**Kick-off: benchtop welding positioner, 30 kg**

A dealer in welding supplies wants a benchtop welding positioner to sell to small fabrication shops: a tilting turntable that turns round work under a torch, with an air-operated torch lift. These shops weld pipe stubs and flanges by hand and get uneven seams. The user brings torch, welding source and compressed air. The dealer repairs from his own shelf, so drive and electrical items should be common trade parts.

**Work**
- 30 kg with the table flat, 20 kg with it upright, work-holding included; centre of gravity up to 150 mm above the table and 100 mm off its axis.
- Grip round work of 10 to 110 mm without a loose key. Flanges up to 250 mm bolt straight to the table.
- Tilt 0 to 90°, set between jobs. Tilt and rotation must hold with the power off.
- 0.5 to 5 rpm, stopping after a set angle. The operator starts a weld with both hands busy.
- With the table upright, work 450 mm across must clear the bench.

**Torch**
- Bodies of 25 to 30 mm, up to 2 kg.
- Withdraw by at least 80 mm; trim by at least 60 mm in two directions.
- Welding return 200 A.

**Surroundings**
- Dry workshop with spatter and grinding dust, one shift a day.
- 230 V single-phase, air at 0.5 MPa. Electrical equipment to EN 60204-1.
- Feet within a 450 mm square; nothing higher than 1.2 m above the bench at any tilt.
- At most 60 kg, so that two people can lift it.

**Making it**
- 300 a year, at a works cost of €1,300.
- We are a sheet-metal and machining shop. Our largest lathe takes 250 mm across, and tooling for the whole product may cost €6,000.

The designer's answer:

## What 20 kg upright does to the head

The table face sits 93 mm above the tilt axis. With the table upright, the work asks 196 N × (0.093 + 0.150) m = 48 N m. I allow 34 N m for the head's own weight, an estimate to be checked by weighing, and design the tilt for 82 N m. Work 100 mm off the spindle asks 196 N × 0.1 m = 20 N m of the rotation. With the table flat, 30 kg asks 294 N × 0.1 m = 29 N m of the tilt, less than upright work.

The tilt axis is 307 mm above the bench, so work 450 mm across clears it by 307 − 225 = 82 mm. With the table upright, the work's centre lies 243 − 214 = 29 mm in front of the feet, so these have holes for bolting them down.

## Choices that set the layout

| Question | Chosen | Alternative | Why it loses |
|---|---|---|---|
| Torch support | Column on an arm under the head, tilting with it | Column on the bench | The chuck's face is 137 mm above the tilt axis and moves 137 × √2 = 194 mm over 90°, far beyond the torch trims |
| Tilt | Handwheel, worm and toothed sector | Friction clamp on the pivot | At 40 mm radius and friction 0.15 it needs 82 / (0.04 × 0.15) = 13.7 kN, and drops the work when loosened |
| Tilt drive | By hand | Second motor | Adds a motor and driver for a setting made between jobs; the cost aim speaks against it |
| Rotation | Stepper and 60:1 worm reducer | Planetary gear motor | It can run back under 20 N m with the power off, so it needs a brake |
| Torch trim | Rack and pinion | M8 screw | 90 mm takes 72 turns, against about two |

## Tilting, and staying there

The head is a 120 × 80 × 5 mm box beam between two folded uprights. It turns on 25 mm journals in plain greased rings. The right pivot locates it sideways; the left one floats.

The sector has a pitch radius of 76 mm, so the thread carries 82 / 0.076 = 1.08 kN. One handwheel turn tilts the head 360 / 76 = 4.7°. With friction of 0.15, the grip at 73 mm radius needs 1,080 × 12 × tan 13.3° / 73 = 42 N, and friction on the shaft's collar adds about 23 N.

The lead angle is 4.8°. Friction of 0.1 corresponds to 5.7°, so the gear locks itself, with little margin under vibration. Shaken free of friction, the load would drive the shaft with 1,080 × 0.012 × tan 4.8° = 1.1 N m, and the work would swing down. A slit clamp on the rear block therefore drags on the shaft all the time. Disc springs close it with about 300 N, and by leverage each of its two jaws bears with at least 600 N: 2 × 600 × 0.15 × 0.009 = 1.6 N m. Its nut is set to that torque on the bench, and the springs take up wear. This adds 1.6 / 0.073 = 22 N at the grip, which makes 87 N in all, against the 150 N I take for a hard pull. The sector has no throat and touches the thread at a point, so both are induction-hardened.

One bar on the head meets one pin at both ends of travel. This is cheap, but a 150 N pull on the wheel, with the friction of collar and clamp left out, puts 3.9 kN on the teeth and 6.5 kN on the stop. Whether the teeth, the welded bar and pin and the 4 mm upright bear this has still to be worked out.

## Turning slowly without a brake

The motor turns at 300 rpm for 5 rpm at the table. I estimate its torque there at 2.3 N m: 2.3 × 60 × 0.45 = 62 N m at the spindle. I rate it at 40 N m, twice the need and inside the reducer's 45 N m. A jammed table could still load the reducer with the full 62 N m, and with more at lower speeds, where the motor is stronger. Its maker must confirm that peak, or the driver's current must be set lower.

The reducer sits inside the beam. Its output bearings are the spindle's lower support, so only one sealed ball bearing is added above, which saves a second bearing and its housing. That bearing carries 196 N × 212 / 33.5 = 1.24 kN from the work, well below its static rating of about 7.8 kN. Its boss is screwed down after the spindle has lined it up with the reducer.

The spindle is weakest at its keyway. Taking a 14.5 mm core, 40 N m gives 16T/πd³ = 67 MPa. Doubled for the notch, that is 134 MPa; C45 yields in shear at about 305/√3 = 176 MPa.

Steps are counted from a proximity switch. There is no encoder, so a lost step goes unnoticed until the next homing. At 60:1 the reducer's worm locks itself at rest; if the table creeps under vibration, the motor needs a brake.

## Gripping round work

Two fixed levers turn a scroll with a 10 mm pitch, so there is no key to lose. The scroll lies under the chuck body, away from falling spatter. The jaw noses travel from 1.5 to 64.5 mm radius, gripping 3 to 129 mm. At full opening, 35 mm of each jaw is still in its guide.

With the chuck off, six 10 mm slots in the 315 mm table take bolts on circles of 104 to 216 mm. Three slots 120° apart would serve only flanges with three or six holes; three more, at 90°, 180° and 270° from one of these, let those with four or eight holes bolt on too. The threads for the chucks and the home flag lie between the slots, with at least 4 mm of steel left.

## Bringing the torch in and out

A 32 mm cylinder moves a ball carriage on a size 20 rail; the rail takes the torch's side load, and the rod only pushes and pulls. At 0.5 MPa it pulls up with 346 N. The moving parts and torch weigh about 6 kg, so 59 N would lift them. The same pressure on the way down would give 804 mm² × 0.5 = 402 N plus the weight, and could crush a hand under the torch. A pressure reducer on the valve therefore lets only 0.1 MPa into the down line; its check valve lets the air out when the torch lifts. The push is 804 × 0.1 = 80 N, with the weight at most 139 N, which has to be checked against what a hand can bear. Throttles slow the torch, and the stop button reverses the valve to lift it.

Two crossed rack bars give 70 and 90 mm of trim, held by split collars. The hinged clamp takes 24 to 35 mm torches on insulating strips.

## Return current

A 32 × 16 mm copper-graphite brush runs on the table's underside, outside the slots. It carries 200 / 512 = 0.39 A/mm² and gives the current a path past the bearings.

## Pieces and how they are made

| Pieces | Material | Process and what it asks |
|---|---|---|
| Uprights | S355, 4 mm | Laser-cut, folded; relief at the front bend |
| Feet, beam, arm tube | S235 tube | Sawn; beam milled for the reducer |
| End plates, arm plates, lift plate, bracket | S235 | Laser-cut, folded where needed |
| Pivot rings | Cast iron | Turned from bar |
| Worm, sector | C45 | Turned; milled and hobbed; hardened |
| Brake clamp on the worm shaft | Phenolic laminate | Sawn, bored, slit |
| Spindle | C45 | Turned, bearing seat ground |
| Table | S235 | Laser-cut, ground, milled; too large for our lathe |
| Chuck body | Cast iron | Sand-cast with one pattern, machined |
| Scroll; jaws | 42CrMo4; C45 | Milled; jaw ends hardened |
| Cross block, torch clamp | A356 | Investment-cast, fits machined |
| Rack bars; pinions | 11SMnPb30; C45 | Turned; rack teeth milled, pinion teeth hobbed |
| Column | 6063-T6 | Bought profile, sawn |
| Control box; its chassis | DC01, 1.2 mm; DX51D, 2 mm | Cut, folded; chassis flat |

At 300 a year, cutting and folding need no dedicated tools. The tooling money goes to the four castings.

Reducer, motor, driver, controller, touchscreen, rail, cylinder, valve, pressure reducer and pedal are trade items.

## Controls, leads and hoses

A separate box keeps the screen and stop button away from the arc; a pedal starts the weld. Five round sockets have two to six pins, so no plug fits another's socket. Valve lead and air supply are clipped along the arm, and all leads to the head loop with slack for the tilt.

The narrow box can tip at about 21 N on the stop button, an estimate. Two floor holes therefore take screws into the bench.

## Putting it together

Weldments are painted first. The reducer enters the beam from below and the spindle from above. The head slides into the left frame, then the right frame closes over it. The worm follows with its clamp adjusted; its backlash is set within the play of four block screws. Table, chuck, column and lift go on last. The brush is reached with the table off; the box opens with four screws.

## Check against the brief

| Target | Verdict |
|---|---|
| 30 kg flat, 20 kg upright | Handwheel force, spindle torque and upper bearing met by calculation; tooth wear, reducer bearings and jaw grip on overhung work to be tested |
| Tilt 0–90° | Met: the bar meets its pin at 0° and 90° |
| Holding without power | To be tested under vibration |
| 0.5–5 rpm, set angle | Speed met by ratio; angle to be tested |
| Round work 10–110 mm, no key | Met: 3–129 mm |
| 250 mm flanges | Met for three, four, six and eight holes on circles of 104 to 216 mm; missed on smaller circles, where the chuck must hold the flange and takes only up to 129 mm; an adapter plate has to be added |
| Hands-free start | Met: pedal |
| 450 mm work clears bench | Met: 82 mm left |
| Torch 25–30 mm, 2 kg | Diameter met: 24–35 mm; holding to be tested |
| Withdraw 80, trim 60 mm | Met: 100; 70 and 90 mm |
| Return 200 A | Rated brush; heating to be tested |
| Spatter and dust, one shift a day | Open: the box's louvres need filters against grinding dust; spatter and wear to be tested |
| 230 V, 0.5 MPa | Met: both power supplies take 230 V; the cylinder pulls 346 N against 59 N |
| Common trade parts | Met for motor, reducer and electrical units; the tilt worm, its sector and its brake clamp are our own. Will the dealer stock them as spares? |
| EN 60204-1 | To be tested: earthing and insulation; the stop circuit to be assessed |
| Feet in 450 mm square | Met: 368 × 392 mm |
| Height 1.2 m | Met: about 1,075 mm, near 49° tilt |
| 60 kg | Met on an estimated 50 kg; to be weighed |
| €1,300; tooling €6,000 | Not costed; hand tilt, the shared reducer bearings and only four castings serve them, but both totals have to be worked out |

## Work that could swing, a torch that could crush

Two tests hold up the release: whether the clamp keeps 20 kg of work up under vibration, and whether a hand can bear the torch's 139 N. So do the open questions of the stop's strength and the reducer's load when the table jams.

design.py (build123d, millimetres) builds the pieces and their assembly, and ends with product, the parts list, where each made piece names the folder of its shop programs. Its other words: bodies: what moves as one, the first standing still; joins: how the copies of a body hold; joints: a tree, each at 0 in the pose drawn; stops: copies that meet at the end of a range; couples: gears, screws, belts and cables; cables: drawn only; order: each copy with the way it comes from, and how far; show: about six seconds of the product at work; in_place: wound, tied or threaded where it sits; carries: the load of its use; yearly: how many are made in a year; spec: the ratings, loads, sizes and flows of such a product; aside: pushed off its place meanwhile; drives: what moves each axis; tools: tool points with their payload; unit: two parts of one bought reducer or screw. Part 1 of 4:

FILE: design.py
"""Benchtop welding positioner, 30 kg: tilting turntable with lever chuck, torch column with air lift, control box and pedal."""
import math
from functools import cache

from build123d import *


# ---------------------------------------------------------------- sizes
PITCH = {3: 0.5, 4: 0.7, 5: 0.8, 6: 1, 8: 1.25, 10: 1.5}  # ISO 261 coarse
CLEAR = {3: 3.4, 4: 4.5, 5: 5.5, 6: 6.6, 8: 9, 10: 11}  # ISO 273 medium
COUNTERBORE = {4: 8, 5: 10, 6: 11, 8: 14}
M5_WASHER, M8_WASHER = (5.3, 10, 1), (8.4, 16, 1.6)  # ISO 7089
EDGE_BREAK, MITRE_ROUND = 0.3, 0.2  # on the cut edges of pieces that are too large to tumble

# Frame; places on an upright are (y, z)
AXIS_Z, TILT, TILT_MOST = 307, 32, 90
FOOT, FOOT_WALL, FOOT_R, FOOT_LENGTH, FOOT_X, FOOT_Y = 40, 3, 5, 392, 164, -18
ANCHOR, ANCHOR_Y = 11, FOOT_LENGTH / 2 - 22
UPRIGHT_X, UPRIGHT_T, UPRIGHT_BEND, UPRIGHT_FLANGE, CROWN = 155, 4, 4, 18, 46
FRONT_BEND, REAR_BEND = ((-24, FOOT), (-33, 280)), ((122, FOOT), (82, AXIS_Z + CROWN))
TIES, TIE_D, TIE_THREAD = [(22, 73), (101, 73)], 16, 18
RING_D, RING_T, SLEEVE_D, SLEEVE_LENGTH, RING_SCREW_R = 66, 7, 38, 20.8, 26.5
RING_LAND, RING_RELIEF = 14, 26  # a short land lets a welded trunnion lean by 0.4 degrees
CAP_D, CAP_T, JOURNAL, TRUNNION_SPIGOT = 64, 3, 25, 20  # trunnions under the caps
FLOAT = 1.5  # the right pivot locates the head, the left one floats by this much
CAP_X = UPRIGHT_X + UPRIGHT_T + RING_T + 0.3, -UPRIGHT_X - UPRIGHT_T - RING_T - FLOAT
STOP_D, STOP_LENGTH, STOP_BAR = 30, 13, (16, 100, 10)  # a bar on the beam meets one pin in the left upright at both ends of the tilt

# Tilt gear: single-start worm, lead angle 4.8 degrees, self-locking; places on the shaft are along it, from under the pivot
# Thread and teeth are induction-hardened for the 1400 MPa of their point contact at 82 N m; the hob cuts no throat
MODULE, SECTOR_TEETH, WORM_PITCH_D, GEAR_PLAY = 2, 76, 24, 0.15
WORM_X, WORM_SLOPE, WORM_DROP = 125, 17, (MODULE * SECTOR_TEETH + WORM_PITCH_D) / 2
WORM_LEAD, LEAD_ANGLE = math.pi * MODULE, math.degrees(math.atan(MODULE / WORM_PITCH_D))
WORM_HALF, WORM_NECK, WORM_COLLAR_D, WORM_JOURNAL, WHEEL_SEAT, WHEEL_AT, WHEEL_HUB = 22, 8, 24, 18, 15, 130, 30  # behind the upright
SECTOR_T, SECTOR_HALF, SECTOR_TURN, SECTOR_HUB = 26, 81.5, -8, 22
SECTOR_SCREW_R, SECTOR_SCREW_ANGLE = 36, 62
BLOCKS, BLOCK_T, BLOCK_H, BLOCK_NOSE, BLOCK_CORNER, BLOCK_SCREW, BLOCK_THREAD = (-45, 58), 18, 36, 21, 8, 11, 14
BUSH_D, BUSH_FLANGE, BUSH_FLANGE_T = 28, 31, 2  # flanges inside the blocks
BRAKE_X, BRAKE_W, BRAKE_T, BRAKE_ANCHOR, BRAKE_PINCH, BRAKE_SPRING = (-26, 28), 28, 12, 22, -18, 5.6  # a sprung clamp behind the rear block drags on the worm shaft with 1.6 N m
HANDWHEEL_D, SPOKE_TURN, WASHER_D, WASHER_T, END_THREAD, WORM_CENTRE = 160, 106, 26, 4, 14, 5.3

# Head; the origin is the middle of the tilt axis, z along the spindle
SPINDLE_X, TABLE_TOP, TABLE_D, TABLE_T, TABLE_TURN = 8, 93, 315, 9.5, -45
BEAM_W, BEAM_TOP, BEAM_BOTTOM, BEAM_WALL, BEAM_R, END_T = 120, 50, -30, 5, 10, 10  # box section under the table
BEAM_X = (FLOAT - 128, WORM_X - SECTOR_T / 2 - END_T)
WINDOW_X, WINDOW_Y, NOTCH_W, NOTCH_TOP = (-66, 61), 51, 58, 38  # the reducer's way in
STOP_AT = (STOP_D / 2 - BEAM_BOTTOM, AXIS_Z + BEAM_BOTTOM - STOP_D / 2)
BOSS_D, BOSS_H, BEARING = 92, 22, (25, 52, 15)  # sealed ball bearing 6205-2RS: k5 on the spindle, H7 in the boss
BOSS_FLOAT = 0.25  # the spindle lines the boss up with the reducer before its screws are tightened
REDUCER_Z, REDUCER_CENTRES, REDUCER_RATIO = BEAM_TOP - BEAM_WALL - 36.5, 40, 60  # worm reducer NMRV 040
REDUCER_PILOT, REDUCER_SCREW_R, REDUCER_BORE, REDUCER_HUB, REDUCER_FLANGE_Y = 60, 37.5, 18, 78, 70
MOTOR_SIZE, MOTOR_LENGTH, MOTOR_HOLES, MOTOR_PILOT, MOTOR_SHAFT = 86, 80, 69.6, 73, 14  # NEMA 34
FLANGE_D, HUB_SCREW_R, TABLE_BORE, SPINDLE_KEY = 64, 24, 20, (6, 40)  # under the chuck
REGISTER_D, REGISTER_DEPTH = 78, 2  # a recess in the table centres the chuck
SLOT_W, SLOT_R, TABLE_RING, RING_DEPTH, SMALL_CHUCK_R = 10, (52, 108), 131, 0.4, 44
SLOT_ANGLES = (0, 90, 120, 180, 240, 270)  # for flanges with three, four, six and eight holes
FLAG_R, SENSOR_D, SENSOR_PITCH, GROMMET_X, GROMMET_HOLE = 92, 12, 1, -115, 11  # home switch
SENSOR_Z, SENSOR_GAP = BEAM_TOP + 7, 2  # its face lies 26 under the table, out of the way and out of the range of bolts in the slots
BRUSH_X, BRUSH, BRUSH_FLOOR = -101, (32, 16, 40), 12  # welding return
INSULATOR_W, INSULATOR_Z, INSULATOR_T, INSULATOR_SCREWS, HOLDER_SCREW = 48, (-28, 60), 13, (-14, 32), (17, -4)
BRUSH_Y = BEAM_W / 2 + INSULATOR_T + 3 + BRUSH[1] / 2
SPRING_D, SPRING_WIRE, SPRING_FREE = 13, 1.3, 46
SPRING_FITTED = TABLE_TOP - TABLE_T - BRUSH[2] - BRUSH_FLOOR

# Chuck; heights are over the table
CHUCK_TURN, CHUCK_D, CHUCK_BORE, CHUCK_SCREW_R, CHUCK_SCREW_ANGLE = -15, 200, 80, 50, 60
HUB_Z, RIM_Z, FACE_Z, WAY_Z, WAY_W, WAY_FOOT = 14, 18, 39, 44, 44, 47
HUB_D, RECESS_D, RECESS_Z, T_FLOOR, T_ROOF, RETAINER_D, RETAINER_SCREW_ANGLE = 116, 186, 30, 26.5, 38, 132, 88  # underside
JAW_W, JAW_NECK, JAW_LENGTH, JAW_NOSE, JAW_LOW, JAW_HIGH, JAW_STEP, JAW_HOLES, JAW_THREAD = 18, 12, 102, 1.5, 54, 72, 39, (51, 72), 8
SCROLL_D, SCROLL_PITCH, SCROLL_START, SCROLL_ARCS, SCROLL_RIB, JAW_TOOTH = 184, 10, 61.5, 17, 4.8, 4.9
SCROLL_TURN, JAW_TRAVEL, JAW_PLAY = 90, 63, 0.06
LEVER_W, LEVER_T, LEVER_R, LEVER_Z, LEVER_SCREWS, LEVER_THREAD = 25, 6, (68, 196), 16, (75, 86), 7.2

# Arm and column, in the head's coordinates
COLUMN_X, COLUMN_Y, COLUMN_Z, COLUMN_W, COLUMN_D = -35, 360, (-120, 520), 40, 80
T_SLOT_Y = (COLUMN_Y - 20, COLUMN_Y + 20)
SOLE_X, SOLE_Y, SOLE_T, SOLE_HOLE = (-103, 92), 50, 8, 64  # the arm's plate under the beam
SOLE_SCREWS = [(x, y) for x in (-88, 78) for y in (-37, 37)]
ARM_H, ARM_WALL, ARM_R, ARM_Y = 60, 2.5, 4, (-40, COLUMN_Y - COLUMN_D / 2 - 0.5)
ARM_Z = BEAM_BOTTOM - SOLE_T - ARM_H / 2
CHEEK_T, CHEEK_Y, CHEEK_Z, CHEEK_ROWS, CHEEK_SLOTS = 4, (240, 411), (-96, -27), (-84, -38), ((334, 352), (376, 398))
CLIP_Y = (205, 135)  # cable clips on the arm
VALVE_PLATE_X, VALVE_PLATE_Z, VALVE_PLATE_T, VALVE_PLATE_SCREWS = (-55, 32), (50, 150), 4, (66, 134)
VALVE_X, VALVE_Z, VALVE_SCREWS, VALVE_PORTS = 25, 56, (62, 86), (66, 82)  # behind the plate

# Lift; x leaves the column's side, y lies across the plate, z runs up the rail
LIFT_AT, LIFT_LEAN, STROKE = (COLUMN_X + COLUMN_W / 2, 279, 152), 41, 100
PLATE_T, PLATE_BEND, PLATE_W, PLATE_H, PLATE_REACH = 5, 5, 85, 259, 87
LONG_SLOTS, SHORT_SLOTS = ((-31, 180, 214), (31, 40, 74)), [(y, z) for y in (-20, 20) for z in (14, 231)]
RAIL_Z, RAIL_LENGTH, RAIL_H, RAIL_SEAT = 23, 200, 17.5, 9  # profile rail HGR20
RAIL_HOLES = [RAIL_Z + 10 + 60 * i for i in range(4)]
CARRIAGE_Z, CARRIAGE_TOP, CARRIAGE_HOLES = 80, PLATE_T + 30, [(y, z) for y in (-16, 16) for z in (-18, 18)]  # block HGH20CA
END_CAP_SCREWS = (-9, 9)
BRACKET_W, BRACKET_Z, CYLINDER_X, NOSE_D = 60, (37, 129), 65, 24
SOCKET_D, SOCKET_LENGTH, SOCKET_DEPTH, SOCKET_SPIGOT, SOCKET_VENT = 38, 52, 40, 20, 12
KEEPER_AT, ROLL_KNOB_AT, ROLL_GROOVE = 20, 34, (9, 26)  # behind the socket, a dog point keeps the cross bar in and a star knob clamps its roll
CYLINDER_LENGTH, CYLINDER_PORTS = 173, (8, 167)  # MAL 32 x 100

# Torch holder; the origin is on the cross bar, in the middle of the block
HOLDER_X, CROSS_D, CROSS_LENGTH, CROSS_FLAT, CROSS_RANGE = 172, 28, 210, 12.5, (-40, 30)
CROSS_START = CARRIAGE_TOP + PLATE_T + SOCKET_LENGTH - SOCKET_DEPTH
HEIGHT_D, HEIGHT_LENGTH, HEIGHT_FLAT, HEIGHT_Y, HEIGHT_FOOT, HEIGHT_RANGE = 22, 192, 9.5, -58, -89, (-55, 35)
RACK_MODULE, PINION_TEETH, PINION_SHIFT, RACK_PLAY = 1, 14, 0.2, 0.08
RACK_PITCH, PINION_REACH = math.pi * RACK_MODULE, RACK_MODULE * (PINION_TEETH / 2 + PINION_SHIFT - 1)
CROSS_PINION_Y, HEIGHT_PINION = -CROSS_FLAT - PINION_REACH, (HEIGHT_Y - HEIGHT_FLAT - PINION_REACH, 9)
CROSS_GAPS, HEIGHT_GAPS = range(-19, 28), range(-27, 29)  # counted from the pinion
PINION_Z, PINION_SHAFT, PINION_TIP, PINION_END, CENTRE_HOLE, PINION_TAILS = (-8, 10), 10, 8, 46, 2.5, {"cross": -30, "height": -13}
HOUSING_D, HOUSING_BORE, HOUSING_TOP, COLLAR_T, COLLAR_D = 22, 17, 21, 5, 19
KNOB_AT, KNOB_STEM, KNOB_SCREW, KNOB_DEPTH, KNOB_FLUTES = HOUSING_TOP + COLLAR_T + 0.2, 18, 11, 22, 8
KNOBS = {"cross": (54, 32, 16), "height": (40, 22, 13)}  # diameter, stem, thickness
CROSS_SLEEVE, CROSS_SLEEVE_X, HEIGHT_SLEEVE, HEIGHT_SLEEVE_Z = 38, (-18, 34), 32, (-36, 20)
BAR_PLAY = 0.03  # the cross clamp meets its bar at 120 N of its wing screw's 1200, the height clamp at 320 N
CROSS_GUIDE_X, HEIGHT_GUIDE_Z, GUIDE_W, GUIDE_DEPTH, GUIDE_BOSS, GUIDE_REACH = -8, -12, 4.1, 3.5, 2.5, 2.8  # dog points in slots keep the bars from turning
CROSS_EAR, CROSS_EAR_Z, HEIGHT_EAR, HEIGHT_EAR_X, LOCK_BOSS, LOCK_Z = (16, 21), (-9, 15), (HEIGHT_Y - 17, -28), (-11, 17), 15, -24
SAW_D, SLIT, HEIGHT_SAW = 63, 1.5, (HEIGHT_Y - 21, -42)
SLIT_END, SLIT_END_D = -10.5, 4  # the height clamp's slit ends in a drilled hole, so that it starts no crack
SWIVEL_D, SWIVEL_T, SWIVEL_FLAT, SWIVEL_SPIGOT, SWIVEL_PIN, SWIVEL_TURN = 40, 22, 19, 12, 10, 28
HUB_PIN_AT, HUB_PIN_D = 14, 4  # a spring pin through hub and bar
CLAMP_W, CLAMP_HALF, CLAMP_REACH, CLAMP_GAP, TORCH_D = 34, 43, 42, 4, 25
CLAMP_SHIFT, CLAMP_SCREW, CLAMP_HINGE, CLAMP_LUG, CLAMP_WINDOW, SWIVEL_THREAD = 7, 30, (-7, -38), 10, -23, 15
CLAMP_BASE_T, CLAMP_CAP_T, CLAMP_RISE, CLAMP_EYE, CLAMP_PIN_HOLE = 11, 10, 23, 4.5, 3.98
CLAMP_BOSS, CLAMP_BOSS_W, CLAMP_SLOT, CLAMP_SLOT_W = 6, 14, 6, 7  # the slot lets the cap open by 17 degrees, for torches of 24 to 35
SEAT_HALF, VEE_SLOPE, VEE_FLOOR, LINER_W, LINER_T, LINER_AT = 20, 30, 15, 16, 2, 12.5  # a V in the base and a flat in the cap, lined with insulating strips

# Control box; the origin is the middle of its lower front edge
BOX_AT, BOX_TURN, BOX_W, BOX_D, BOX_H, BOX_FRONT, SHEET, BOX_LIP = (-385, -66, 8), -1, 336, 153, 373, 270, 1.2, 11
SIDE_FLANGE, COVER_SCREWS = 20, [(x, z) for x in (-158, 158) for z in (22, 239)]
SIDE_FLANGE_Z, CLINCH_HOLE, STANDOFF_HOLE, STANDOFF_H = (14, 256), 5.4, 7.1, 10
LOUVRE, LOUVRE_Y, LOUVRES = (56, 12, 5), 79, [57 + 21 * i for i in range(8)]
SCREEN_AT, SCREEN, SCREEN_CUTOUT, BUTTON_AT, BUTTON_HOLE = (-39, 77), (146, 88), (131, 75), (108, 75), 22.3  # across, up the slope
HANDLE_Y, HANDLE_PITCH, HANDLE_SEAT, HANDLE_NUT_HOLE = 126, 120, 12, 8.7  # screwed from above into clinch nuts
CHASSIS_X, CHASSIS_Z, CHASSIS_T, CHASSIS_SCREWS = 145, (46, 257), 2, [(x, z) for x in (-138, 138) for z in (53, 250)]
CHASSIS_Y = BOX_D - STANDOFF_H - CHASSIS_T
DIN_Z, DIN_LENGTH, DIN_SCREW_X = 210, 262, 100  # top-hat rail TS 35 x 7.5
RELAY = (24, 76, 28, 30, 66, 4)  # width, height, depth at the terminals, height and depth of the front, terminals a row
MODULES = {"breaker": (-112, (36, 82, 52, 45, 74, 2)), "supply": (-73, (35, 90, 40, 45, 62, 4)), "plc": (-2, (100, 90, 50, 52, 78, 12)),
           "drive relay": (64, RELAY), "torch relay": (90, RELAY), "terminals": (117, (24, 48, 38, 16, 46, 4))}
SUPPLY_AT, SUPPLY_HOLES, DRIVER_AT, DRIVER_SLOTS = (-62, 109), (-47.5, 30.5), (80, 109), (-56, 56)
PORT_Z, SOCKET_HOLE, SOCKETS = 25, 16.2, {"pedal": -20, "torch": 15, "valve": 50, "home": 85, "motor": 120}
PINS = {"pedal": 2, "home": 3, "motor": 4, "valve": 5, "torch": 6}  # GX16
INLET_X, INLET_CUTOUT, INLET_SCREW, EARTH_X = -105, (48, 28), 33.5, -55  # IEC 60320 C14
REGULATOR_AT, REGULATOR_EARS, REGULATOR_EAR_T = (50, 290), [(-28, 18), (28, 18)], 2
BOX_FEET = [(x, y) for x in (-140, 140) for y in (32, BOX_D - 13)]
BOX_ANCHORS = [(x, 32) for x in (-120, 120)]  # two screws into the bench keep a blow on the stop button from tipping the box
PEDAL_AT, PEDAL_TURN, PEDAL_PIVOT, PEDAL_TRAVEL = (-609, -156, 0), -2, (-56, 16), 3.5

# ---------------------------------------------------------------- features
UP = (Align.CENTER, Align.CENTER, Align.MIN)
X, Y, Z = Vector(1, 0, 0), Vector(0, 1, 0), Vector(0, 0, 1)


def polar(r, angle):
    return r * math.cos(math.radians(angle)), r * math.sin(math.radians(angle))


def facing(origin, way, x_dir=None):
    """A place whose z axis points that way."""
    return Plane(origin, x_dir=x_dir, z_dir=way).location


def boss(d, start, end, mode=Mode.ADD):
    way = Vector(end) - Vector(start)
    with Locations(facing(start, way)):
        Cylinder(d / 2, way.length, align=UP, mode=mode)


def hole(d, start, end):
    boss(d, start, end, Mode.SUBTRACT)


def core_depth(d, depth):
    """How deep a blind thread's core hole goes."""
    return depth + 1.5 * PITCH[d] + 0.1


def tapped_hole(d, mouth, way, depth):
    hole(d, mouth, Vector(mouth) + way * depth)
    hole(round(d - PITCH[d] + 0.01, 1), mouth, Vector(mouth) + way * core_depth(d, depth))


def centre_hole(d, mouth, way):
    with Locations(facing(mouth, way)):
        Cone(d / 2, 0, d / 2 * math.sqrt(3), align=UP, mode=Mode.SUBTRACT)


def slab(xs, ys, zs, mode=Mode.ADD):
    """A box between two x, two y and two z."""
    with Locations(tuple(sum(v) / 2 for v in (xs, ys, zs))):
        Box(*(abs(v[1] - v[0]) for v in (xs, ys, zs)), mode=mode)


def pocket(xs, ys, zs):
    slab(xs, ys, zs, Mode.SUBTRACT)


def across(size, middle=0):
    return middle - size / 2, middle + size / 2


def outline(*corners):
    """A sketch through corners (x, y), or (x, y, radius) where they are rounded."""
    area = sum(a[0] * b[1] - a[1] * b[0] for a, b in zip(corners, corners[1:] + corners[:1]))
    with BuildSketch() as s:
        Polygon(*[c[:2] for c in corners][:: 1 if area > 0 else -1], align=None)
        for x, y, r in (c for c in corners if len(c) == 3):
            fillet(s.vertices().sort_by_distance((x, y, 0))[0], r)
    return s.sketch


def rounded(xs, ys, r):
    return outline((xs[0], ys[0], r), (xs[1], ys[0], r), (xs[1], ys[1], r), (xs[0], ys[1], r))


def slot(start, end, width):
    with BuildSketch() as s:
        SlotCenterPoint((Vector(start) + Vector(end)) / 2, end, width)
    return s.sketch


def prism(sketch, plane, low, high, mode=Mode.ADD):
    """Extrudes a sketch on a plane, between two heights over it."""
    extrude(plane.offset(low) * sketch, amount=high - low, dir=plane.z_dir, mode=mode)


def edge_at(part, point):
    return min(part.edges(), key=lambda e: (e.position_at(0.5) - Vector(point)).length)


def rim(faces):
    """The edges round a skin of faces, without its seams and holes."""
    edges = [edge for face in faces for edge in face.outer_wire().edges()]
    return [edge for edge in edges if edges.count(edge) == 1]


def skin(part, point):
    """One side of a folded sheet: the face at a point, and all faces that run on from it without a corner."""
    faces = [min(part.faces(), key=lambda face: face.distance_to(point))]
    for face in faces:
        for edge in face.outer_wire().edges():
            faces += [other for other in part.faces() if other not in faces and edge in other.edges() and other.normal_at(edge @ 0.5).dot(face.normal_at(edge @ 0.5)) > 0.999]
    return faces


def stepped(start, *steps, c=0.5, inside=False):
    """A turned contour [(diameter, z)] from start through steps (diameter, to z), with a chamfer c on each corner that stands out."""
    sign, points, z = -1 if inside else 1, [], start
    for i, (d, end) in enumerate(steps):
        before, after = (sign * (d - steps[k][0]) if 0 <= k < len(steps) else 9 for k in (i - 1, i + 1))
        a, b = (min(c, rise / 4) for rise in (before, after))
        points += [(d - sign * 2 * a, z), (d, z + a)] if before > 0 else [(d, z)]
        points += [(d, end - b), (d - sign * 2 * b, end)] if after > 0 else [(d, end)]
        z = end
    return points


def turned(outer, inner=None):
    """Revolves a contour about z, hollow where inner is given."""
    inner = inner or [(0, outer[0][1]), (0, outer[-1][1])]
    revolve(Plane.XZ * outline(*[(d / 2, z) for d, z in outer + inner[::-1]]), Axis.Z)


def bent_strip(t, r, *runs):
    """The section of a sheet that lies on the x axis from the origin: a flat, an angle folded toward +y, a flat, and so on."""
    with BuildSketch() as s:
        place = Location()
        for i, run in enumerate(runs):
            if i % 2:
                with BuildLine():
                    arcs = [CenterArc((place * Pos(0, r + t)).position, radius, place.orientation.Z - 90, run) for radius in (r, r + t)]
                    Line(arcs[0] @ 0, arcs[1] @ 0)
                    Line(arcs[0] @ 1, arcs[1] @ 1)
                make_face()
                place = place * Pos(0, r + t) * Rot(0, 0, run) * Pos(0, -r - t)
            elif run:
                with Locations(place):
                    Rectangle(run, t, align=(Align.MIN, Align.MIN))
                place = place * Pos(run, 0)
    return s.sketch


def gear_teeth(m, count, shift, play, teeth):
    """Involute teeth of 20 degrees, tooth 0 on the x axis; a part of the wheel is closed through its centre."""
    pitch, pressure, step = m * count / 2, math.radians(20), 360 / count
    base, root, tip = pitch * math.cos(pressure), pitch + m * (shift - 1.25), pitch + m * (shift + 1)
    involute = lambda a: math.tan(a) - a
    half = lambda r: math.degrees((m * (math.pi / 2 + 2 * shift * math.tan(pressure)) - play) / (2 * pitch) + involute(pressure) - involute(math.acos(min(base / r, 1))))
    foot = max(base, root + 0.45 * m)
    radii, blend = (foot, (foot + tip) / 2 - m / 8, tip), half(foot) + math.degrees(0.4 * m / root) * (foot > base)
    with BuildSketch() as s:
        with BuildLine():
            for k in teeth:
                for side in (-1, 1):
                    ThreePointArc(*[polar(r, k * step + side * half(r)) for r in radii])
                    ends = polar(root, k * step + side * blend), polar(foot, k * step + side * half(foot))
                    SagittaArc(*ends, -side * 0.05 * m) if foot > base else Line(*ends)
                CenterArc((0, 0), tip, k * step - half(tip), 2 * half(tip))
                if k != teeth[-1] or len(teeth) == count:
                    CenterArc((0, 0), root, k * step + blend, step - 2 * blend)
            if len(teeth) < count:
                Polyline(polar(root, teeth[0] * step - blend), (0, 0), polar(root, teeth[-1] * step + blend))
        make_face()
    return s.sketch


def gap_width(m, play, height):
    """The width of a gap between straight flanks of 20 degrees, at a height over the pitch line."""
    return math.pi * m / 2 + play + 2 * height * math.tan(math.radians(20))


def keyway(shaft, width, z0, z1, depth):
    """A seat for a DIN 6885 A key, on the +x side of a shaft along z."""
    prism(slot((0, z0 + width / 2), (0, z1 - width / 2), width), Plane.YZ, shaft / 2 - depth, shaft, Mode.SUBTRACT)


# ---------------------------------------------------------------- frame and tilt gear
def make_foot():
    with BuildPart() as p:
        with BuildSketch(Plane.XZ):
            RectangleRounded(FOOT, FOOT, FOOT_R)
            RectangleRounded(FOOT - 2 * FOOT_WALL, FOOT - 2 * FOOT_WALL, FOOT_R - FOOT_WALL, mode=Mode.SUBTRACT)
        extrude(amount=FOOT_LENGTH / 2, both=True)
        for side in (-1, 1):
            split(bisect_by=Plane((0, side * FOOT_LENGTH / 2, -FOOT / 2), z_dir=(0, side, 1)), keep=Keep.BOTTOM)
            hole(ANCHOR, (0, side * ANCHOR_Y, -FOOT / 2), (0, side * ANCHOR_Y, -FOOT / 2 + FOOT_WALL))
        mitres = p.faces().sort_by(Axis.Y)
        fillet(mitres[0].edges() + mitres[-1].edges(), MITRE_ROUND)
    return p.part


WORM = Pos(WORM_X, 0, AXIS_Z) * Rot(WORM_SLOPE, 0, 0) * Pos(0, 0, -WORM_DROP)
BLOCK_HOLES = [tuple((WORM * Pos(0, s, z)).position)[1:] for s in BLOCKS for z in (-BLOCK_SCREW, BLOCK_SCREW)]
RING_HOLES = [(y, AXIS_Z + z) for y, z in (polar(RING_SCREW_R, 120 * i - 90) for i in range(3))]


def upright(side, edge_break=EDGE_BREAK):
    """Web with a round crown about the pivot, and two flanges folded outward; the inner face lies at x = 0."""
    (front_y, front_z), t = FRONT_BEND[1], UPRIGHT_T
    holes = [(at, CLEAR[8]) for at in BLOCK_HOLES] if side > 0 else [(STOP_AT, STOP_D + 0.1)]
    with BuildPart() as p:
        with BuildSketch(Plane.YZ):
            add(outline(FRONT_BEND[0], REAR_BEND[0], REAR_BEND[1], (0, AXIS_Z + CROWN), FRONT_BEND[1]))
            with Locations((0, AXIS_Z)):
                Circle(CROWN)
            add(outline(FRONT_BEND[1], (front_y - 15, front_z), (front_y - 15, FOOT), FRONT_BEND[0]), mode=Mode.SUBTRACT)
            add(slot((front_y - 20, front_z + t / 2), (front_y + 1, front_z + t / 2), t), mode=Mode.SUBTRACT)  # bend relief
            for at, d in [((0, AXIS_Z), SLEEVE_D + 0.1)] + [(at, 4) for at in RING_HOLES] + [(at, CLEAR[8]) for at in TIES] + holes:
                with Locations(at):
                    Circle(d / 2, mode=Mode.SUBTRACT)
        extrude(amount=t)
        if edge_break:
            chamfer([edge for edge in rim(p.faces().filter_by(Plane.YZ)) if edge.center().Z > AXIS_Z], edge_break)
        for (low, high), out in ((FRONT_BEND, -1), (REAR_BEND, 1)):
            low, high = Vector(0, *low), Vector(0, *high)
            along = (high - low).normalized()
            outward = along.cross(X) * out
            root = Plane(low + along * 0.5 * (out < 0), x_dir=outward, z_dir=outward.cross(X))
            with BuildPart() as flange:
                extrude(root * bent_strip(t, UPRIGHT_BEND, 0, 90, UPRIGHT_FLANGE - t - UPRIGHT_BEND), amount=(high - root.origin).length, dir=along)
                fillet(edge_at(flange, high + outward * (UPRIGHT_BEND + t / 2) + X * UPRIGHT_FLANGE), 6)
                if edge_break:
                    chamfer(flange.faces().sort_by(Axis.X)[-1].edges().sort_by(SortBy.LENGTH)[-2:], edge_break)
        if side < 0:
            mirror(about=Plane.YZ, mode=Mode.REPLACE)
    return p.part


def make_right_upright():
    return upright(1)


def make_left_upright():
    return upright(-1)


TIE_ROD = stepped(0, (TIE_D, 2 * UPRIGHT_X))


def make_tie_rod():
    with BuildPart() as p:
        turned(TIE_ROD)
        tapped_hole(8, (0, 0, 0), Z, TIE_THREAD)
        tapped_hole(8, (0, 0, 2 * UPRIGHT_X), -Z, TIE_THREAD)
    return p.part


STOP_PIN = stepped(0, (STOP_D, STOP_LENGTH))


def make_stop_pin():
    with BuildPart() as p:
        turned(STOP_PIN)
    return p.part


def make_stop_bar():
    w, length, t = STOP_BAR
    with BuildPart() as p:
        prism(outline((0, -length / 2), (0, length / 2), (-w, length / 2, 1), (-w, -length / 2, 1)), Plane.XY, 0, t)
    return p.part


PIVOT_RING = stepped(-SLEEVE_LENGTH, (SLEEVE_D - 0.1, 0), (RING_D, RING_T)), stepped(-SLEEVE_LENGTH, (RING_RELIEF, RING_T - RING_LAND), (JOURNAL, RING_T), inside=True)
RING_SEAT = RING_T - 4.2


def make_pivot_ring():
    with BuildPart() as p:
        turned(*PIVOT_RING)
        with PolarLocations(RING_SCREW_R, 3):  # screws under the cap
            hole(CLEAR[4], (0, 0, 0), (0, 0, RING_T))
            hole(COUNTERBORE[4], (0, 0, RING_SEAT), (0, 0, RING_T))
    return p.part


PIVOT_CAP = stepped(0, (CAP_D, CAP_T)), [(CLEAR[8], 0), (CLEAR[8], CAP_T)]
END_WASHER = stepped(0, (WASHER_D, WASHER_T)), [(CLEAR[6], 0), (CLEAR[6], WASHER_T)]
BUSH = stepped(-BLOCK_T, (BUSH_D + 0.04, 0), (BUSH_FLANGE, BUSH_FLANGE_T)), stepped(-BLOCK_T, (WORM_JOURNAL, BUSH_FLANGE_T), inside=True)


def make_pivot_cap():
    with BuildPart() as p:
        turned(*PIVOT_CAP)
    return p.part


def make_end_washer():
    with BuildPart() as p:
        turned(*END_WASHER)
    return p.part


def make_worm_bush():
    with BuildPart() as p:
        turned(*BUSH)
    return p.part


BLOCK_BACK = UPRIGHT_X - WORM_X


def block_outline():
    h, c = BLOCK_H / 2, BLOCK_CORNER
    return outline((BLOCK_BACK, -h), (BLOCK_BACK, h), (c - BLOCK_NOSE, h), (-BLOCK_NOSE, h - c), (-BLOCK_NOSE, c - h), (c - BLOCK_NOSE, -h))


def make_shaft_block():
    with BuildPart() as p:
        prism(block_outline(), Plane.XY, *across(BLOCK_T))
        Hole(BUSH_D / 2)
        chamfer(p.edges().filter_by(GeomType.CIRCLE), 0.5)
        for y in (-BLOCK_SCREW, BLOCK_SCREW):
            tapped_hole(8, (BLOCK_BACK, y, 0), -X, BLOCK_THREAD)
        tapped_hole(5, (BRAKE_ANCHOR, 0, -BLOCK_T / 2), Z, 10)  # both blocks are alike, the rear one carries the brake clamp
    return p.part


def make_brake_clamp():
    """Slit block about the worm shaft, which lies along z; the upright is toward +x."""
    with BuildPart() as p:
        prism(rounded(BRAKE_X, across(BRAKE_W), 3), Plane.XY, 0, BRAKE_T)
        Hole(WORM_JOURNAL / 2)
        pocket((BRAKE_X[0], 0), across(SLIT), (0, BRAKE_T))
        hole(CLEAR[5], (BRAKE_ANCHOR, 0, 0), (BRAKE_ANCHOR, 0, BRAKE_T))
        hole(CLEAR[5], (BRAKE_PINCH, -BRAKE_W / 2, BRAKE_T / 2), (BRAKE_PINCH, BRAKE_W / 2, BRAKE_T / 2))
    return p.part


WORM_ROOT, WORM_TIP = WORM_PITCH_D - 2.5 * MODULE, WORM_PITCH_D + 2 * MODULE
WORM_COLLARS = BLOCKS[0] + BLOCK_T / 2 + BUSH_FLANGE_T + 0.15, BLOCKS[1] - BLOCK_T / 2 - BUSH_FLANGE_T - 0.15
WORM_SHAFT = stepped(BLOCKS[0] - BLOCK_T / 2, (WORM_JOURNAL - 0.07, WORM_COLLARS[0]), (WORM_COLLAR_D, -WORM_HALF - WORM_NECK), (WORM_ROOT - 0.5, -WORM_HALF), (WORM_TIP, WORM_HALF),
                     (WORM_ROOT - 0.5, WORM_HALF + WORM_NECK), (WORM_COLLAR_D, WORM_COLLARS[1]), (WORM_JOURNAL - 0.07, WHEEL_AT), (WHEEL_SEAT - 0.02, WHEEL_AT + WHEEL_HUB - 0.5))
WHEEL_KEY = (5, WHEEL_AT + 5, WHEEL_AT + 25, 3)


def make_worm_shaft():
    """The groove of the right-hand thread crosses +x at z = 0."""
    low, high = (gap_width(MODULE, GEAR_PLAY, h) / 2 for h in (-1.25 * MODULE, MODULE + 0.5))
    gap = outline((WORM_ROOT / 2, -low), (WORM_TIP / 2 + 0.5, -high), (WORM_TIP / 2 + 0.5, high), (WORM_ROOT / 2, low))
    turn = Solid.sweep((Plane.XZ * gap).face(), Wire([Edge.make_helix(WORM_LEAD, WORM_LEAD, WORM_PITCH_D / 2)]), is_frenet=True)
    with BuildPart() as p:
        with Locations(Rot(0, 0, 90)):
            Cylinder(WORM_TIP / 2, 2 * WORM_HALF + 8 * WORM_LEAD)
        for i in range(-4, 4):
            add(Pos(0, 0, i * WORM_LEAD) * turn, mode=Mode.SUBTRACT, clean=False)
        slab(across(40), across(40), across(2 * WORM_HALF), Mode.INTERSECT)
        turned([q for q in WORM_SHAFT if q[1] <= -WORM_HALF and q[0] < WORM_TIP - 2])
        turned([q for q in WORM_SHAFT if q[1] >= WORM_HALF and q[0] < WORM_TIP - 2])
        keyway(WHEEL_SEAT, *WHEEL_KEY)
        tapped_hole(6, (0, 0, WORM_SHAFT[-1][1]), -Z, END_THREAD)
        centre_hole(WORM_CENTRE, (0, 0, WORM_SHAFT[0][1]), Z)
    return p.part


def make_handwheel():
    """Dished three-spoke wheel with a revolving grip; the keyway lies toward +x."""
    r = HANDWHEEL_D / 2
    with BuildPart() as p:
        turned(stepped(0, (34, WHEEL_HUB), c=2))
        revolve(Plane.XZ * outline((r - 11, 12, 4), (r, 12, 3), (r, 30, 3), (r - 11, 30, 4)), Axis.Z)
        for angle in range(SPOKE_TURN, SPOKE_TURN + 360, 120):
            with BuildSketch(Plane.YZ.rotated((0, 0, angle)).offset(12)):
                with Locations((0, 13)):
                    Ellipse(11, 6)
            with BuildSketch(Plane.YZ.rotated((0, 0, angle)).offset(r - 7)):
                with Locations((0, 21)):
                    Ellipse(7.5, 4.5)
            loft()
        with Locations(polar(r - 7, SPOKE_TURN)):
            boss(10, (0, 0, 24), (0, 0, 34))
            boss(18, (0, 0, 34), (0, 0, 98))
        chamfer(p.edges().group_by(Axis.Z)[-1], 2)
        hole(WHEEL_SEAT, (0, 0, 0), (0, 0, WHEEL_HUB))
        pocket((0, WHEEL_SEAT / 2 + 2.3), across(5), (0, WHEEL_HUB))
    return p.part


# ---------------------------------------------------------------- head
BEAM_MIDDLE, BEAM_H = (BEAM_TOP + BEAM_BOTTOM) / 2, BEAM_TOP - BEAM_BOTTOM
MOTOR_X = SPINDLE_X - REDUCER_CENTRES
BOSS_HOLES = [polar(REDUCER_SCREW_R, 45 + 90 * i) for i in range(4)]
SECTOR_HOLES = [polar(SECTOR_SCREW_R, a) for a in (-SECTOR_SCREW_ANGLE, SECTOR_SCREW_ANGLE)]
END_HOLES = [polar(SECTOR_SCREW_R, SECTOR_TURN - 90 + a) for a in (-SECTOR_SCREW_ANGLE, SECTOR_SCREW_ANGLE)]


def beam_window():
    return rounded(WINDOW_X, across(2 * WINDOW_Y), 6)


def beam_notch():
    return rounded(across(NOTCH_W, MOTOR_X), (BEAM_BOTTOM - 20, NOTCH_TOP), 12)


def make_beam():
    with BuildPart() as p:
        with BuildSketch(Plane.YZ.offset(BEAM_X[0])):
            with Locations((0, BEAM_MIDDLE)):
                RectangleRounded(BEAM_W, BEAM_H, BEAM_R)
                RectangleRounded(BEAM_W - 2 * BEAM_WALL, BEAM_H - 2 * BEAM_WALL, BEAM_R - BEAM_WALL, mode=Mode.SUBTRACT)
        extrude(amount=BEAM_X[1] - BEAM_X[0])
        prism(beam_window(), Plane.XY, BEAM_BOTTOM, BEAM_BOTTOM + BEAM_R, Mode.SUBTRACT)
        prism(beam_notch(), Plane.XZ, -BEAM_W / 2, 1 - WINDOW_Y, Mode.SUBTRACT)
        for (x, y), d in [((0, 0), REDUCER_PILOT + 0.05), ((-FLAG_R, 0), SENSOR_D)] + [(at, CLEAR[6]) for at in BOSS_HOLES]:
            hole(d, (SPINDLE_X + x, y, BEAM_TOP), (SPINDLE_X + x, y, BEAM_TOP - BEAM_WALL))
        for (x, y), d in [((GROMMET_X, 0), GROMMET_HOLE)] + [(at, CLEAR[8]) for at in SOLE_SCREWS]:
            hole(d, (x, y, BEAM_BOTTOM), (x, y, BEAM_BOTTOM + BEAM_WALL))
        for z in INSULATOR_SCREWS:
            hole(5, (BRUSH_X, BEAM_W / 2, z), (BRUSH_X, BEAM_W / 2 - BEAM_WALL, z))
    return p.part


def make_end_plate():
    with BuildPart() as p:
        prism(rounded(across(BEAM_W), (BEAM_BOTTOM, BEAM_TOP), BEAM_R), Plane.XY, 0, END_T)
        Hole(TRUNNION_SPIGOT / 2)
        with Locations(*END_HOLES):
            Hole(4)
    return p.part


def trunnion_contour(length):
    return stepped(1 - END_T, (TRUNNION_SPIGOT - 0.03, 0), (JOURNAL - 0.1, length))


RIGHT_TRUNNION, LEFT_TRUNNION, TRUNNION_THREAD = trunnion_contour(CAP_X[0] - BEAM_X[1] - END_T), trunnion_contour(BEAM_X[0] - END_T - CAP_X[1]), 16


def trunnion(contour):
    with BuildPart() as p:
        turned(contour)
        tapped_hole(8, (0, 0, contour[-1][1]), -Z, TRUNNION_THREAD)
    return p.part


def make_right_trunnion():
    return trunnion(RIGHT_TRUNNION)


def make_left_trunnion():
    return trunnion(LEFT_TRUNNION)


SECTOR_TIP, SECTOR_SEAT = MODULE * (SECTOR_TEETH / 2 + 1), SECTOR_T / 2 - 9


def sector_blank(r=SECTOR_TIP):
    with BuildSketch() as s:
        with BuildLine():
            arc = CenterArc((0, 0), r, -SECTOR_HALF, 2 * SECTOR_HALF)
            Polyline(arc @ 0, (0, 0), arc @ 1)
        make_face()
        Circle(SECTOR_HUB)
        fillet(s.vertices().filter_by(lambda v: abs(math.hypot(v.X, v.Y) - SECTOR_HUB) < 0.01 and abs(v.Y) > 1), 10)
    return s.sketch


def make_sector():
    """35 teeth of a wheel of 76, right-hand helix to suit the worm."""
    twist = math.degrees(SECTOR_T * math.tan(math.radians(LEAD_ANGLE)) / (MODULE * SECTOR_TEETH / 2))
    teeth = Pos(0, 0, -SECTOR_T / 2) * Rot(0, 0, -twist / 2) * gear_teeth(MODULE, SECTOR_TEETH, 0, GEAR_PLAY, range(-18, 19))
    with BuildPart() as p:
        add(Solid.extrude_linear_with_rotation(teeth.face(), (0, 0, 0), (0, 0, SECTOR_T), twist))
        Cylinder(SECTOR_TIP - 20, SECTOR_T)
        prism(sector_blank(SECTOR_TIP + 2), Plane.XY, *across(SECTOR_T + 2), Mode.INTERSECT)
        Hole(JOURNAL / 2)
        for x, y in SECTOR_HOLES:
            hole(CLEAR[8], (x, y, -SECTOR_T / 2), (x, y, SECTOR_T / 2))
            hole(COUNTERBORE[8], (x, y, SECTOR_SEAT), (x, y, SECTOR_T / 2))
    return p.part


BOSS = stepped(-2.5, (REDUCER_PILOT - BOSS_FLOAT, 0), (BOSS_D, BOSS_H)), stepped(-2.5, (46, BOSS_H - BEARING[2]), (BEARING[1], BOSS_H), inside=True)
BOSS_SEAT = BOSS_H - 9


def make_bearing_boss():
    with BuildPart() as p:
        turned(*BOSS)
        with Locations(*BOSS_HOLES):
            hole(CLEAR[6], (0, 0, 0), (0, 0, BOSS_H))
            hole(COUNTERBORE[6], (0, 0, BOSS_SEAT), (0, 0, BOSS_H))
    return p.part


def make_bearing_outer_ring():
    """With its two seals, which lie a little under its faces."""
    _, d, width = BEARING
    with BuildPart() as p:
        turned(stepped(0, (d, width), c=1), [(44, 0), (44, 0.5), (33.7, 0.5), (33.7, width - 0.5), (44, width - 0.5), (44, width)])
    return p.part


BEARING_TOP, TABLE_UNDER, SPINDLE_END = BEAM_TOP + BOSS_H, TABLE_TOP - TABLE_T, REDUCER_Z - REDUCER_HUB / 2 - 0.3
SPINDLE = stepped(SPINDLE_END, (REDUCER_BORE - 0.02, REDUCER_Z + REDUCER_HUB / 2 + 1), (BEARING[0] + 0.01, BEARING_TOP), (31, BEARING_TOP + 1), (FLANGE_D, TABLE_UNDER), (TABLE_BORE - 0.04, TABLE_UNDER + 6))
HUB_HOLES = [polar(HUB_SCREW_R, 45 + 90 * i) for i in range(4)]
SPINDLE_KEYWAY = (SPINDLE_KEY[0], *across(SPINDLE_KEY[1], REDUCER_Z + 5), 3.5)


def make_spindle():
    with BuildPart() as p:
        turned(SPINDLE)
        keyway(REDUCER_BORE, *SPINDLE_KEYWAY)
        tapped_hole(6, (0, 0, SPINDLE_END), Z, END_THREAD)
        with Locations(*HUB_HOLES):
            hole(8, (0, 0, BEARING_TOP + 1), (0, 0, TABLE_UNDER))
    return p.part


CHUCK_HOLES = [polar(CHUCK_SCREW_R, CHUCK_SCREW_ANGLE + 120 * i) for i in range(3)]
TABLE_THREADS = {8: [polar(CHUCK_SCREW_R, CHUCK_TURN + CHUCK_SCREW_ANGLE + 120 * i) for i in range(3)],
                 6: [polar(SMALL_CHUCK_R, 75 + 120 * i) for i in range(3)] + [polar(FLAG_R, 45)]}  # all between the slots
COUNTERSINK_D = 18  # ISO 10642 M8


def make_table():
    """The face lies at z = 0: six slots, a centring ring, the chuck's register, and threads for the 200 and 125 chucks."""
    with BuildPart() as p:
        turned(stepped(-TABLE_T, (TABLE_D, 0)), stepped(-TABLE_T, (TABLE_BORE, -REGISTER_DEPTH), (REGISTER_D, 0), inside=True))
        revolve(Plane.XZ * outline((TABLE_RING, -RING_DEPTH), (TABLE_RING + 2 * RING_DEPTH, RING_DEPTH), (TABLE_RING - 2 * RING_DEPTH, RING_DEPTH)), Axis.Z, mode=Mode.SUBTRACT)
        for angle in SLOT_ANGLES:
            prism(slot(*[polar(r, angle) for r in SLOT_R], SLOT_W), Plane.XY, -TABLE_T, 0, Mode.SUBTRACT)
        with Locations(*[(*at, -REGISTER_DEPTH) for at in HUB_HOLES]):
            CounterSinkHole(CLEAR[8] / 2, COUNTERSINK_D / 2, TABLE_T, 90)
        for d, places in TABLE_THREADS.items():
            with Locations(*places):
                Hole(d / 2)
    return p.part


INSULATOR_SEAT = INSULATOR_T - 7


def insulator_outline():
    return rounded(across(INSULATOR_W), INSULATOR_Z, 3)


def make_insulator():
    with BuildPart() as p:
        prism(insulator_outline(), Plane.XY, 0, INSULATOR_T)
        for y in INSULATOR_SCREWS:
            hole(CLEAR[5], (0, y, 0), (0, y, INSULATOR_T))
            hole(COUNTERBORE[5], (0, y, INSULATOR_SEAT), (0, y, INSULATOR_T))
        with Locations(*[(side * HOLDER_SCREW[0], HOLDER_SCREW[1]) for side in (-1, 1)]):
            Hole(2.5)
    return p.part


def make_brush_spring():
    with BuildPart() as p:
        Cylinder(SPRING_D / 2, SPRING_FITTED, align=UP)
        Hole(SPRING_D / 2 - SPRING_WIRE)
    return p.part


def make_brush_holder():
    """About the brush's axis; the foot carries the M8 stud for the welder's return cable."""
    w, d, _ = BRUSH
    back = -d / 2 - 3
    with BuildPart() as p:
        slab(across(w + 6), across(d + 6), (BRUSH_FLOOR - 4, 70))
        slab(across(INSULATOR_W - 2), (back, back + 3), (INSULATOR_Z[0], BRUSH_FLOOR))
        pocket(across(w + 0.2), across(d + 0.2), (BRUSH_FLOOR, 70))
        pocket(across(w - 8), (0, d), (BRUSH_FLOOR + 6, 56))
        boss(SPRING_D - 2 * SPRING_WIRE - 1, (0, 0, BRUSH_FLOOR), (0, 0, BRUSH_FLOOR + 20))
        boss(8, (0, back + 3, -17), (0, back + 25, -17))
        for side in (-1, 1):
            hole(CLEAR[5], (side * HOLDER_SCREW[0], back, HOLDER_SCREW[1]), (side * HOLDER_SCREW[0], back + 3, HOLDER_SCREW[1]))
    return p.part


def make_brush():
    with BuildPart() as p:
        Box(*BRUSH, align=UP)
        chamfer(p.edges().filter_by(Axis.Z), 1)
    return p.part


def make_return_lug():
    with BuildPart() as p:
        Cylinder(8.5, 3, align=UP)
        slab(across(12), (0, 19), (0, 3))
        slab(across(18), (13, 21), (0, 7))
        Hole(4.2)
    return p.part


def make_reducer_case():
    """NMRV 040 about its output; the worm lies along y at -x."""
    x, half = -REDUCER_CENTRES, 35.5
    with BuildPart() as p:
        prism(rounded((-71.5, 50), across(100), 6), Plane.XY, -half, half)
        for side in (-1, 1):
            prism(rounded((-66, 45), across(90), 8), Plane.XY, *sorted((side * 26, side * half)), Mode.SUBTRACT)
        for z in (-18, -9, 0, 9, 18):
            pocket((45, 50), across(76), across(5, z))
        Cylinder(43.5, 73)
        Cylinder(REDUCER_PILOT / 2, 77)
        boss(52, (x, -50, 0), (x, REDUCER_FLANGE_Y - 8, 0))
        prism(rounded(across(MOTOR_SIZE, x), across(MOTOR_SIZE), 6), Plane.XZ, -REDUCER_FLANGE_Y, 8 - REDUCER_FLANGE_Y)
        Cylinder(32, 30, mode=Mode.SUBTRACT)
        Cylinder(27.5, 58, mode=Mode.SUBTRACT)
        Hole(20)
        hole(24.1, (x, -44, 0), (x, -33.9, 0))
        hole(18.1, (x, -34, 0), (x, 34, 0))
        hole(25.1, (x, 34, 0), (x, REDUCER_FLANGE_Y, 0))
        hole(MOTOR_PILOT, (x, REDUCER_FLANGE_Y - 2, 0), (x, REDUCER_FLANGE_Y, 0))
        with Locations(*BOSS_HOLES):
            hole(6, (0, 0, 36.5), (0, 0, 26))
            hole(6, (0, 0, -36.5), (0, 0, -26))
        with Locations(*[(x + a, REDUCER_FLANGE_Y, b) for a, b in MOTOR_SCREWS]):
            hole(6, (0, 0, 0), (0, -8, 0))
    return p.part


MOTOR_SCREWS = [(a, b) for a in across(MOTOR_HOLES) for b in across(MOTOR_HOLES)]


def make_reducer_wheel():
    with BuildPart() as p:
        turned(stepped(-REDUCER_HUB / 2, (30, -16), (36, -10), (61, 10), (36, 16), (30, REDUCER_HUB / 2)), stepped(-REDUCER_HUB / 2, (REDUCER_BORE, REDUCER_HUB / 2), inside=True))
        pocket((0, REDUCER_BORE / 2 + 2.8), across(SPINDLE_KEY[0]), across(REDUCER_HUB))
    return p.part


def make_reducer_worm():
    with BuildPart() as p:
        turned(stepped(-43.9, (24, -34), (18, 34.1), (25, 66)))
        hole(MOTOR_SHAFT, (0, 0, 36), (0, 0, 66))
        pocket((0, MOTOR_SHAFT / 2 + 2.3), across(5), (36, 66))
    return p.part


def ring(bore, d, height):
    with BuildPart() as p:
        Cylinder(d / 2, height, align=UP)
        Hole(bore / 2)
    return p.part


def make_stepper():
    """The mounting face lies at z = 0, the shaft points to +z."""
    with BuildPart() as p:
        prism(rounded(across(MOTOR_SIZE), across(MOTOR_SIZE), 6), Plane.XY, -MOTOR_LENGTH, 0)
        with Locations(*MOTOR_SCREWS):
            hole(CLEAR[6], (0, 0, 0), (0, 0, -10))
        for a, b in MOTOR_SCREWS:
            prism(rounded(across(26, a * 1.18), across(26, b * 1.18), 6), Plane.XY, -MOTOR_LENGTH, -10, Mode.SUBTRACT)
        boss(MOTOR_PILOT - 0.04, (0, 0, 0), (0, 0, 1.6))
        boss(13, (0, MOTOR_SIZE / 2 - 1, -68), (0, MOTOR_SIZE / 2 + 8, -68))
        hole(50.4, (0, 0, -66.1), (0, 0, -13.9))
        hole(MOTOR_SHAFT + 0.04, (0, 0, -76.1), (0, 0, 2))
    return p.part


MOTOR_KEY = (5, 8, 28, 3)


def make_stepper_rotor():
    with BuildPart() as p:
        turned(stepped(-76, (MOTOR_SHAFT, -66), (50, -14), (MOTOR_SHAFT - 0.02, 32)))
        keyway(MOTOR_SHAFT, *MOTOR_KEY)
    return p.part


def parallel_key(shaft, width, z0, z1, depth):
    """DIN 6885 A, as it lies in its keyway."""
    with BuildPart() as p:
        prism(slot((0, z0 + width / 2), (0, z1 - width / 2), width), Plane.YZ, shaft / 2 - depth, shaft / 2 - depth + width)
    return p.part


def make_home_switch():
    with BuildPart() as p:
        turned(stepped(-40, (SENSOR_D, 0)))
    return p.part


def make_grommet():
    with BuildPart() as p:
        turned(stepped(-2, (15, 0), (GROMMET_HOLE, BEAM_WALL), (13, BEAM_WALL + 2)), [(5, -2), (5, BEAM_WALL + 2)])
    return p.part


# ---------------------------------------------------------------- chuck
RETAINER_HOLES = [polar(CHUCK_SCREW_R, RETAINER_SCREW_ANGLE + 120 * i) for i in range(3)]
CHUCK_SEAT, RETAINER_SEAT, RETAINER_THREAD = FACE_Z - 8, 6, 10
T_NECK, T_WIDE = JAW_NECK + JAW_PLAY, JAW_W + 0.4

def guideway(top=WAY_Z):
    lean = (WAY_FOOT - WAY_W) / 2 / (WAY_Z - FACE_Z)
    half = [(WAY_FOOT / 2 + 4, FACE_Z - 1), (WAY_FOOT / 2 + 4, FACE_Z), (WAY_FOOT / 2, FACE_Z, 2), (WAY_W / 2 + lean * (WAY_Z - top), top)]
    return outline(*half, *[(-y, *rest) for y, *rest in half[::-1]])


def make_chuck_body():
    with BuildPart() as p:
        boss(CHUCK_D + 2, (0, 0, RIM_Z), (0, 0, FACE_Z))
        for i in range(3):
            prism(guideway(), Plane.YZ.rotated((0, 0, 120 * i)), 20, CHUCK_D / 2 + 2)
        boss(CHUCK_D, (0, 0, 0), (0, 0, WAY_Z), Mode.INTERSECT)
        hole(RECESS_D, (0, 0, RIM_Z), (0, 0, RECESS_Z))  # the scroll's room
        boss(HUB_D, (0, 0, HUB_Z), (0, 0, RECESS_Z))
        Hole(CHUCK_BORE / 2)
        with PolarLocations(0, 3):
            pocket((20, CHUCK_D), across(T_NECK), (T_FLOOR, WAY_Z))
            pocket((20, CHUCK_D), across(T_WIDE), (T_FLOOR, T_ROOF))
        with Locations(*CHUCK_HOLES):
            hole(CLEAR[8], (0, 0, HUB_Z), (0, 0, FACE_Z))
            hole(COUNTERBORE[8], (0, 0, CHUCK_SEAT), (0, 0, FACE_Z))
        for x, y in RETAINER_HOLES:
            tapped_hole(5, (x, y, HUB_Z), Z, RETAINER_THREAD)
    return p.part


RETAINER = (stepped(0.2 - REGISTER_DEPTH, (REGISTER_D - 0.04, 0), (HUB_D, HUB_Z - 4), (RETAINER_D, HUB_Z), (CHUCK_BORE - 0.06, HUB_Z + 3)),
            stepped(0.2 - REGISTER_DEPTH, (REGISTER_D - 6, HUB_Z + 3), inside=True))


def make_scroll_retainer():
    with BuildPart() as p:
        turned(*RETAINER)
        with Locations(*CHUCK_HOLES):
            Hole(CLEAR[8] / 2)
        with Locations(*RETAINER_HOLES):
            Hole(CLEAR[5] / 2)
            hole(COUNTERBORE[5], (0, 0, 0), (0, 0, RETAINER_SEAT))
    return p.part


def spiral(offset, arcs):
    """The scroll's spiral as arcs of 60 degrees about the corners of a small hexagon: (centre, radius, start angle)."""
    side = SCROLL_PITCH / 6
    return [(polar(side, 60 * k + 90), SCROLL_START + offset + k * side, 60 * k - 30) for k in arcs]


def scroll_rib():
    with BuildSketch() as s:
        with BuildLine():
            inner, outer = ([CenterArc(*arc, 60) for arc in spiral(side * SCROLL_RIB / 2, range(SCROLL_ARCS))] for side in (-1, 1))
            TangentArc(inner[0] @ 0, outer[0] @ 0, tangent=-(inner[0] % 0))
            TangentArc(inner[-1] @ 1, outer[-1] @ 1, tangent=inner[-1] % 1)
        make_face()
    return s.sketch


SCROLL_Z = HUB_Z + 0.1, RECESS_Z - 0.1
SCROLL = stepped(SCROLL_Z[0], (SCROLL_D, T_FLOOR)), stepped(SCROLL_Z[0], (HUB_D + 0.15, T_FLOOR), inside=True)
LEVER_HOLES = [(0, side * r) for side in (-1, 1) for r in LEVER_SCREWS]


def make_scroll():
    with BuildPart() as p:
        turned([*SCROLL[0][:2], (SCROLL_D, T_FLOOR)], [*SCROLL[1][:2], (SCROLL[1][1][0], T_FLOOR)])
        prism(scroll_rib(), Plane.XY, T_FLOOR, SCROLL_Z[1])
        pocket(across(LEVER_W + 0.2), across(SCROLL_D + 2), (0, LEVER_Z))
        for x, y in LEVER_HOLES:
            tapped_hole(5, (x, y, LEVER_Z), Z, LEVER_THREAD)
    return p.part


def make_chuck_lever():
    (root, tip), h = LEVER_R, LEVER_W / 2
    with BuildPart() as p:
        prism(outline((root, -h, 1), (tip, -h, 10), (tip, h, 10), (root, h, 1)), Plane.XY, 0, LEVER_T)
        with Locations(*[(r, 0) for r in LEVER_SCREWS]):
            Hole(CLEAR[5] / 2)
    return p.part


JAW_Z = T_FLOOR + 0.3, RECESS_Z + 0.1, T_ROOF - JAW_PLAY / 2, WAY_Z + JAW_PLAY / 2  # teeth, foot, neck, body


def jaw_outline(stock=0):
    h, flank = JAW_W / 2, lambda y: y / math.tan(math.radians(60)) + 0.06
    tip = JAW_NOSE - stock
    nose = (tip - 0.06) * math.tan(math.radians(60))
    return outline((tip, -nose), (flank(h), -h), (JAW_LENGTH, -h), (JAW_LENGTH, h), (flank(h), h), (tip, nose))


def first_gap(number):
    return (SCROLL_START + SCROLL_PITCH * (number - 1) / 3) % SCROLL_PITCH


def jaw_gaps(number):
    """The gaps between a jaw's teeth: each clears the spiral's tightest and its flattest turn."""
    first, lateral = first_gap(number), SCROLL_PITCH / (2 * math.pi)
    half = (SCROLL_PITCH - JAW_TOOTH) / 2
    with BuildSketch() as s:
        for r in (first + SCROLL_PITCH * i for i in range(11)):
            with BuildLine():
                flanks = [ThreePointArc(*[(r + x - radius + math.sqrt(radius**2 - y**2), lateral + y) for y in (-JAW_W, 0, JAW_W)]) for x, radius in ((-half, HUB_D / 2 - 2), (half, SCROLL_D / 2))]
                Line(flanks[0] @ 0, flanks[1] @ 0)
                Line(flanks[0] @ 1, flanks[1] @ 1)
            make_face()
    return s.sketch


def jaw(number):
    """Numbered jaws: the teeth of each lie a third of the scroll's pitch further out."""
    with BuildPart() as p:
        prism(jaw_outline(), Plane.XY, JAW_Z[0], JAW_HIGH)
        pocket((JAW_STEP, JAW_LENGTH), across(JAW_W), (JAW_LOW, JAW_HIGH))
        for side in (-1, 1):
            pocket((0, JAW_LENGTH), (side * JAW_NECK / 2, side * JAW_W), JAW_Z[2:])
        prism(jaw_gaps(number), Plane.XY, *JAW_Z[:2], Mode.SUBTRACT)
        pocket((0, first_gap(number)), across(JAW_W), JAW_Z[:2])
        for x in JAW_HOLES:
            tapped_hole(5, (x, 0, JAW_LOW), -Z, JAW_THREAD)
    return p.part


def make_first_jaw():
    return jaw(1)


def make_second_jaw():
    return jaw(2)


def make_third_jaw():
    return jaw(3)


# ---------------------------------------------------------------- arm, column and lift
def make_arm_sole():
    with BuildPart() as p:
        prism(rounded(SOLE_X, across(2 * SOLE_Y), 8), Plane.XY, 0, SOLE_T)
        with Locations((SPINDLE_X, 0)):
            Hole(SOLE_HOLE / 2)
        with Locations(*SOLE_SCREWS):
            Hole(CLEAR[8] / 2)
    return p.part


def make_arm_tube():
    with BuildPart() as p:
        with BuildSketch(Plane.XZ):
            RectangleRounded(COLUMN_W, ARM_H, ARM_R)
            RectangleRounded(COLUMN_W - 2 * ARM_WALL, ARM_H - 2 * ARM_WALL, ARM_R - ARM_WALL, mode=Mode.SUBTRACT)
        extrude(amount=ARM_Y[0] - ARM_Y[1])
        chamfer(p.edges().filter_by(Plane.XZ), EDGE_BREAK)
    return p.part
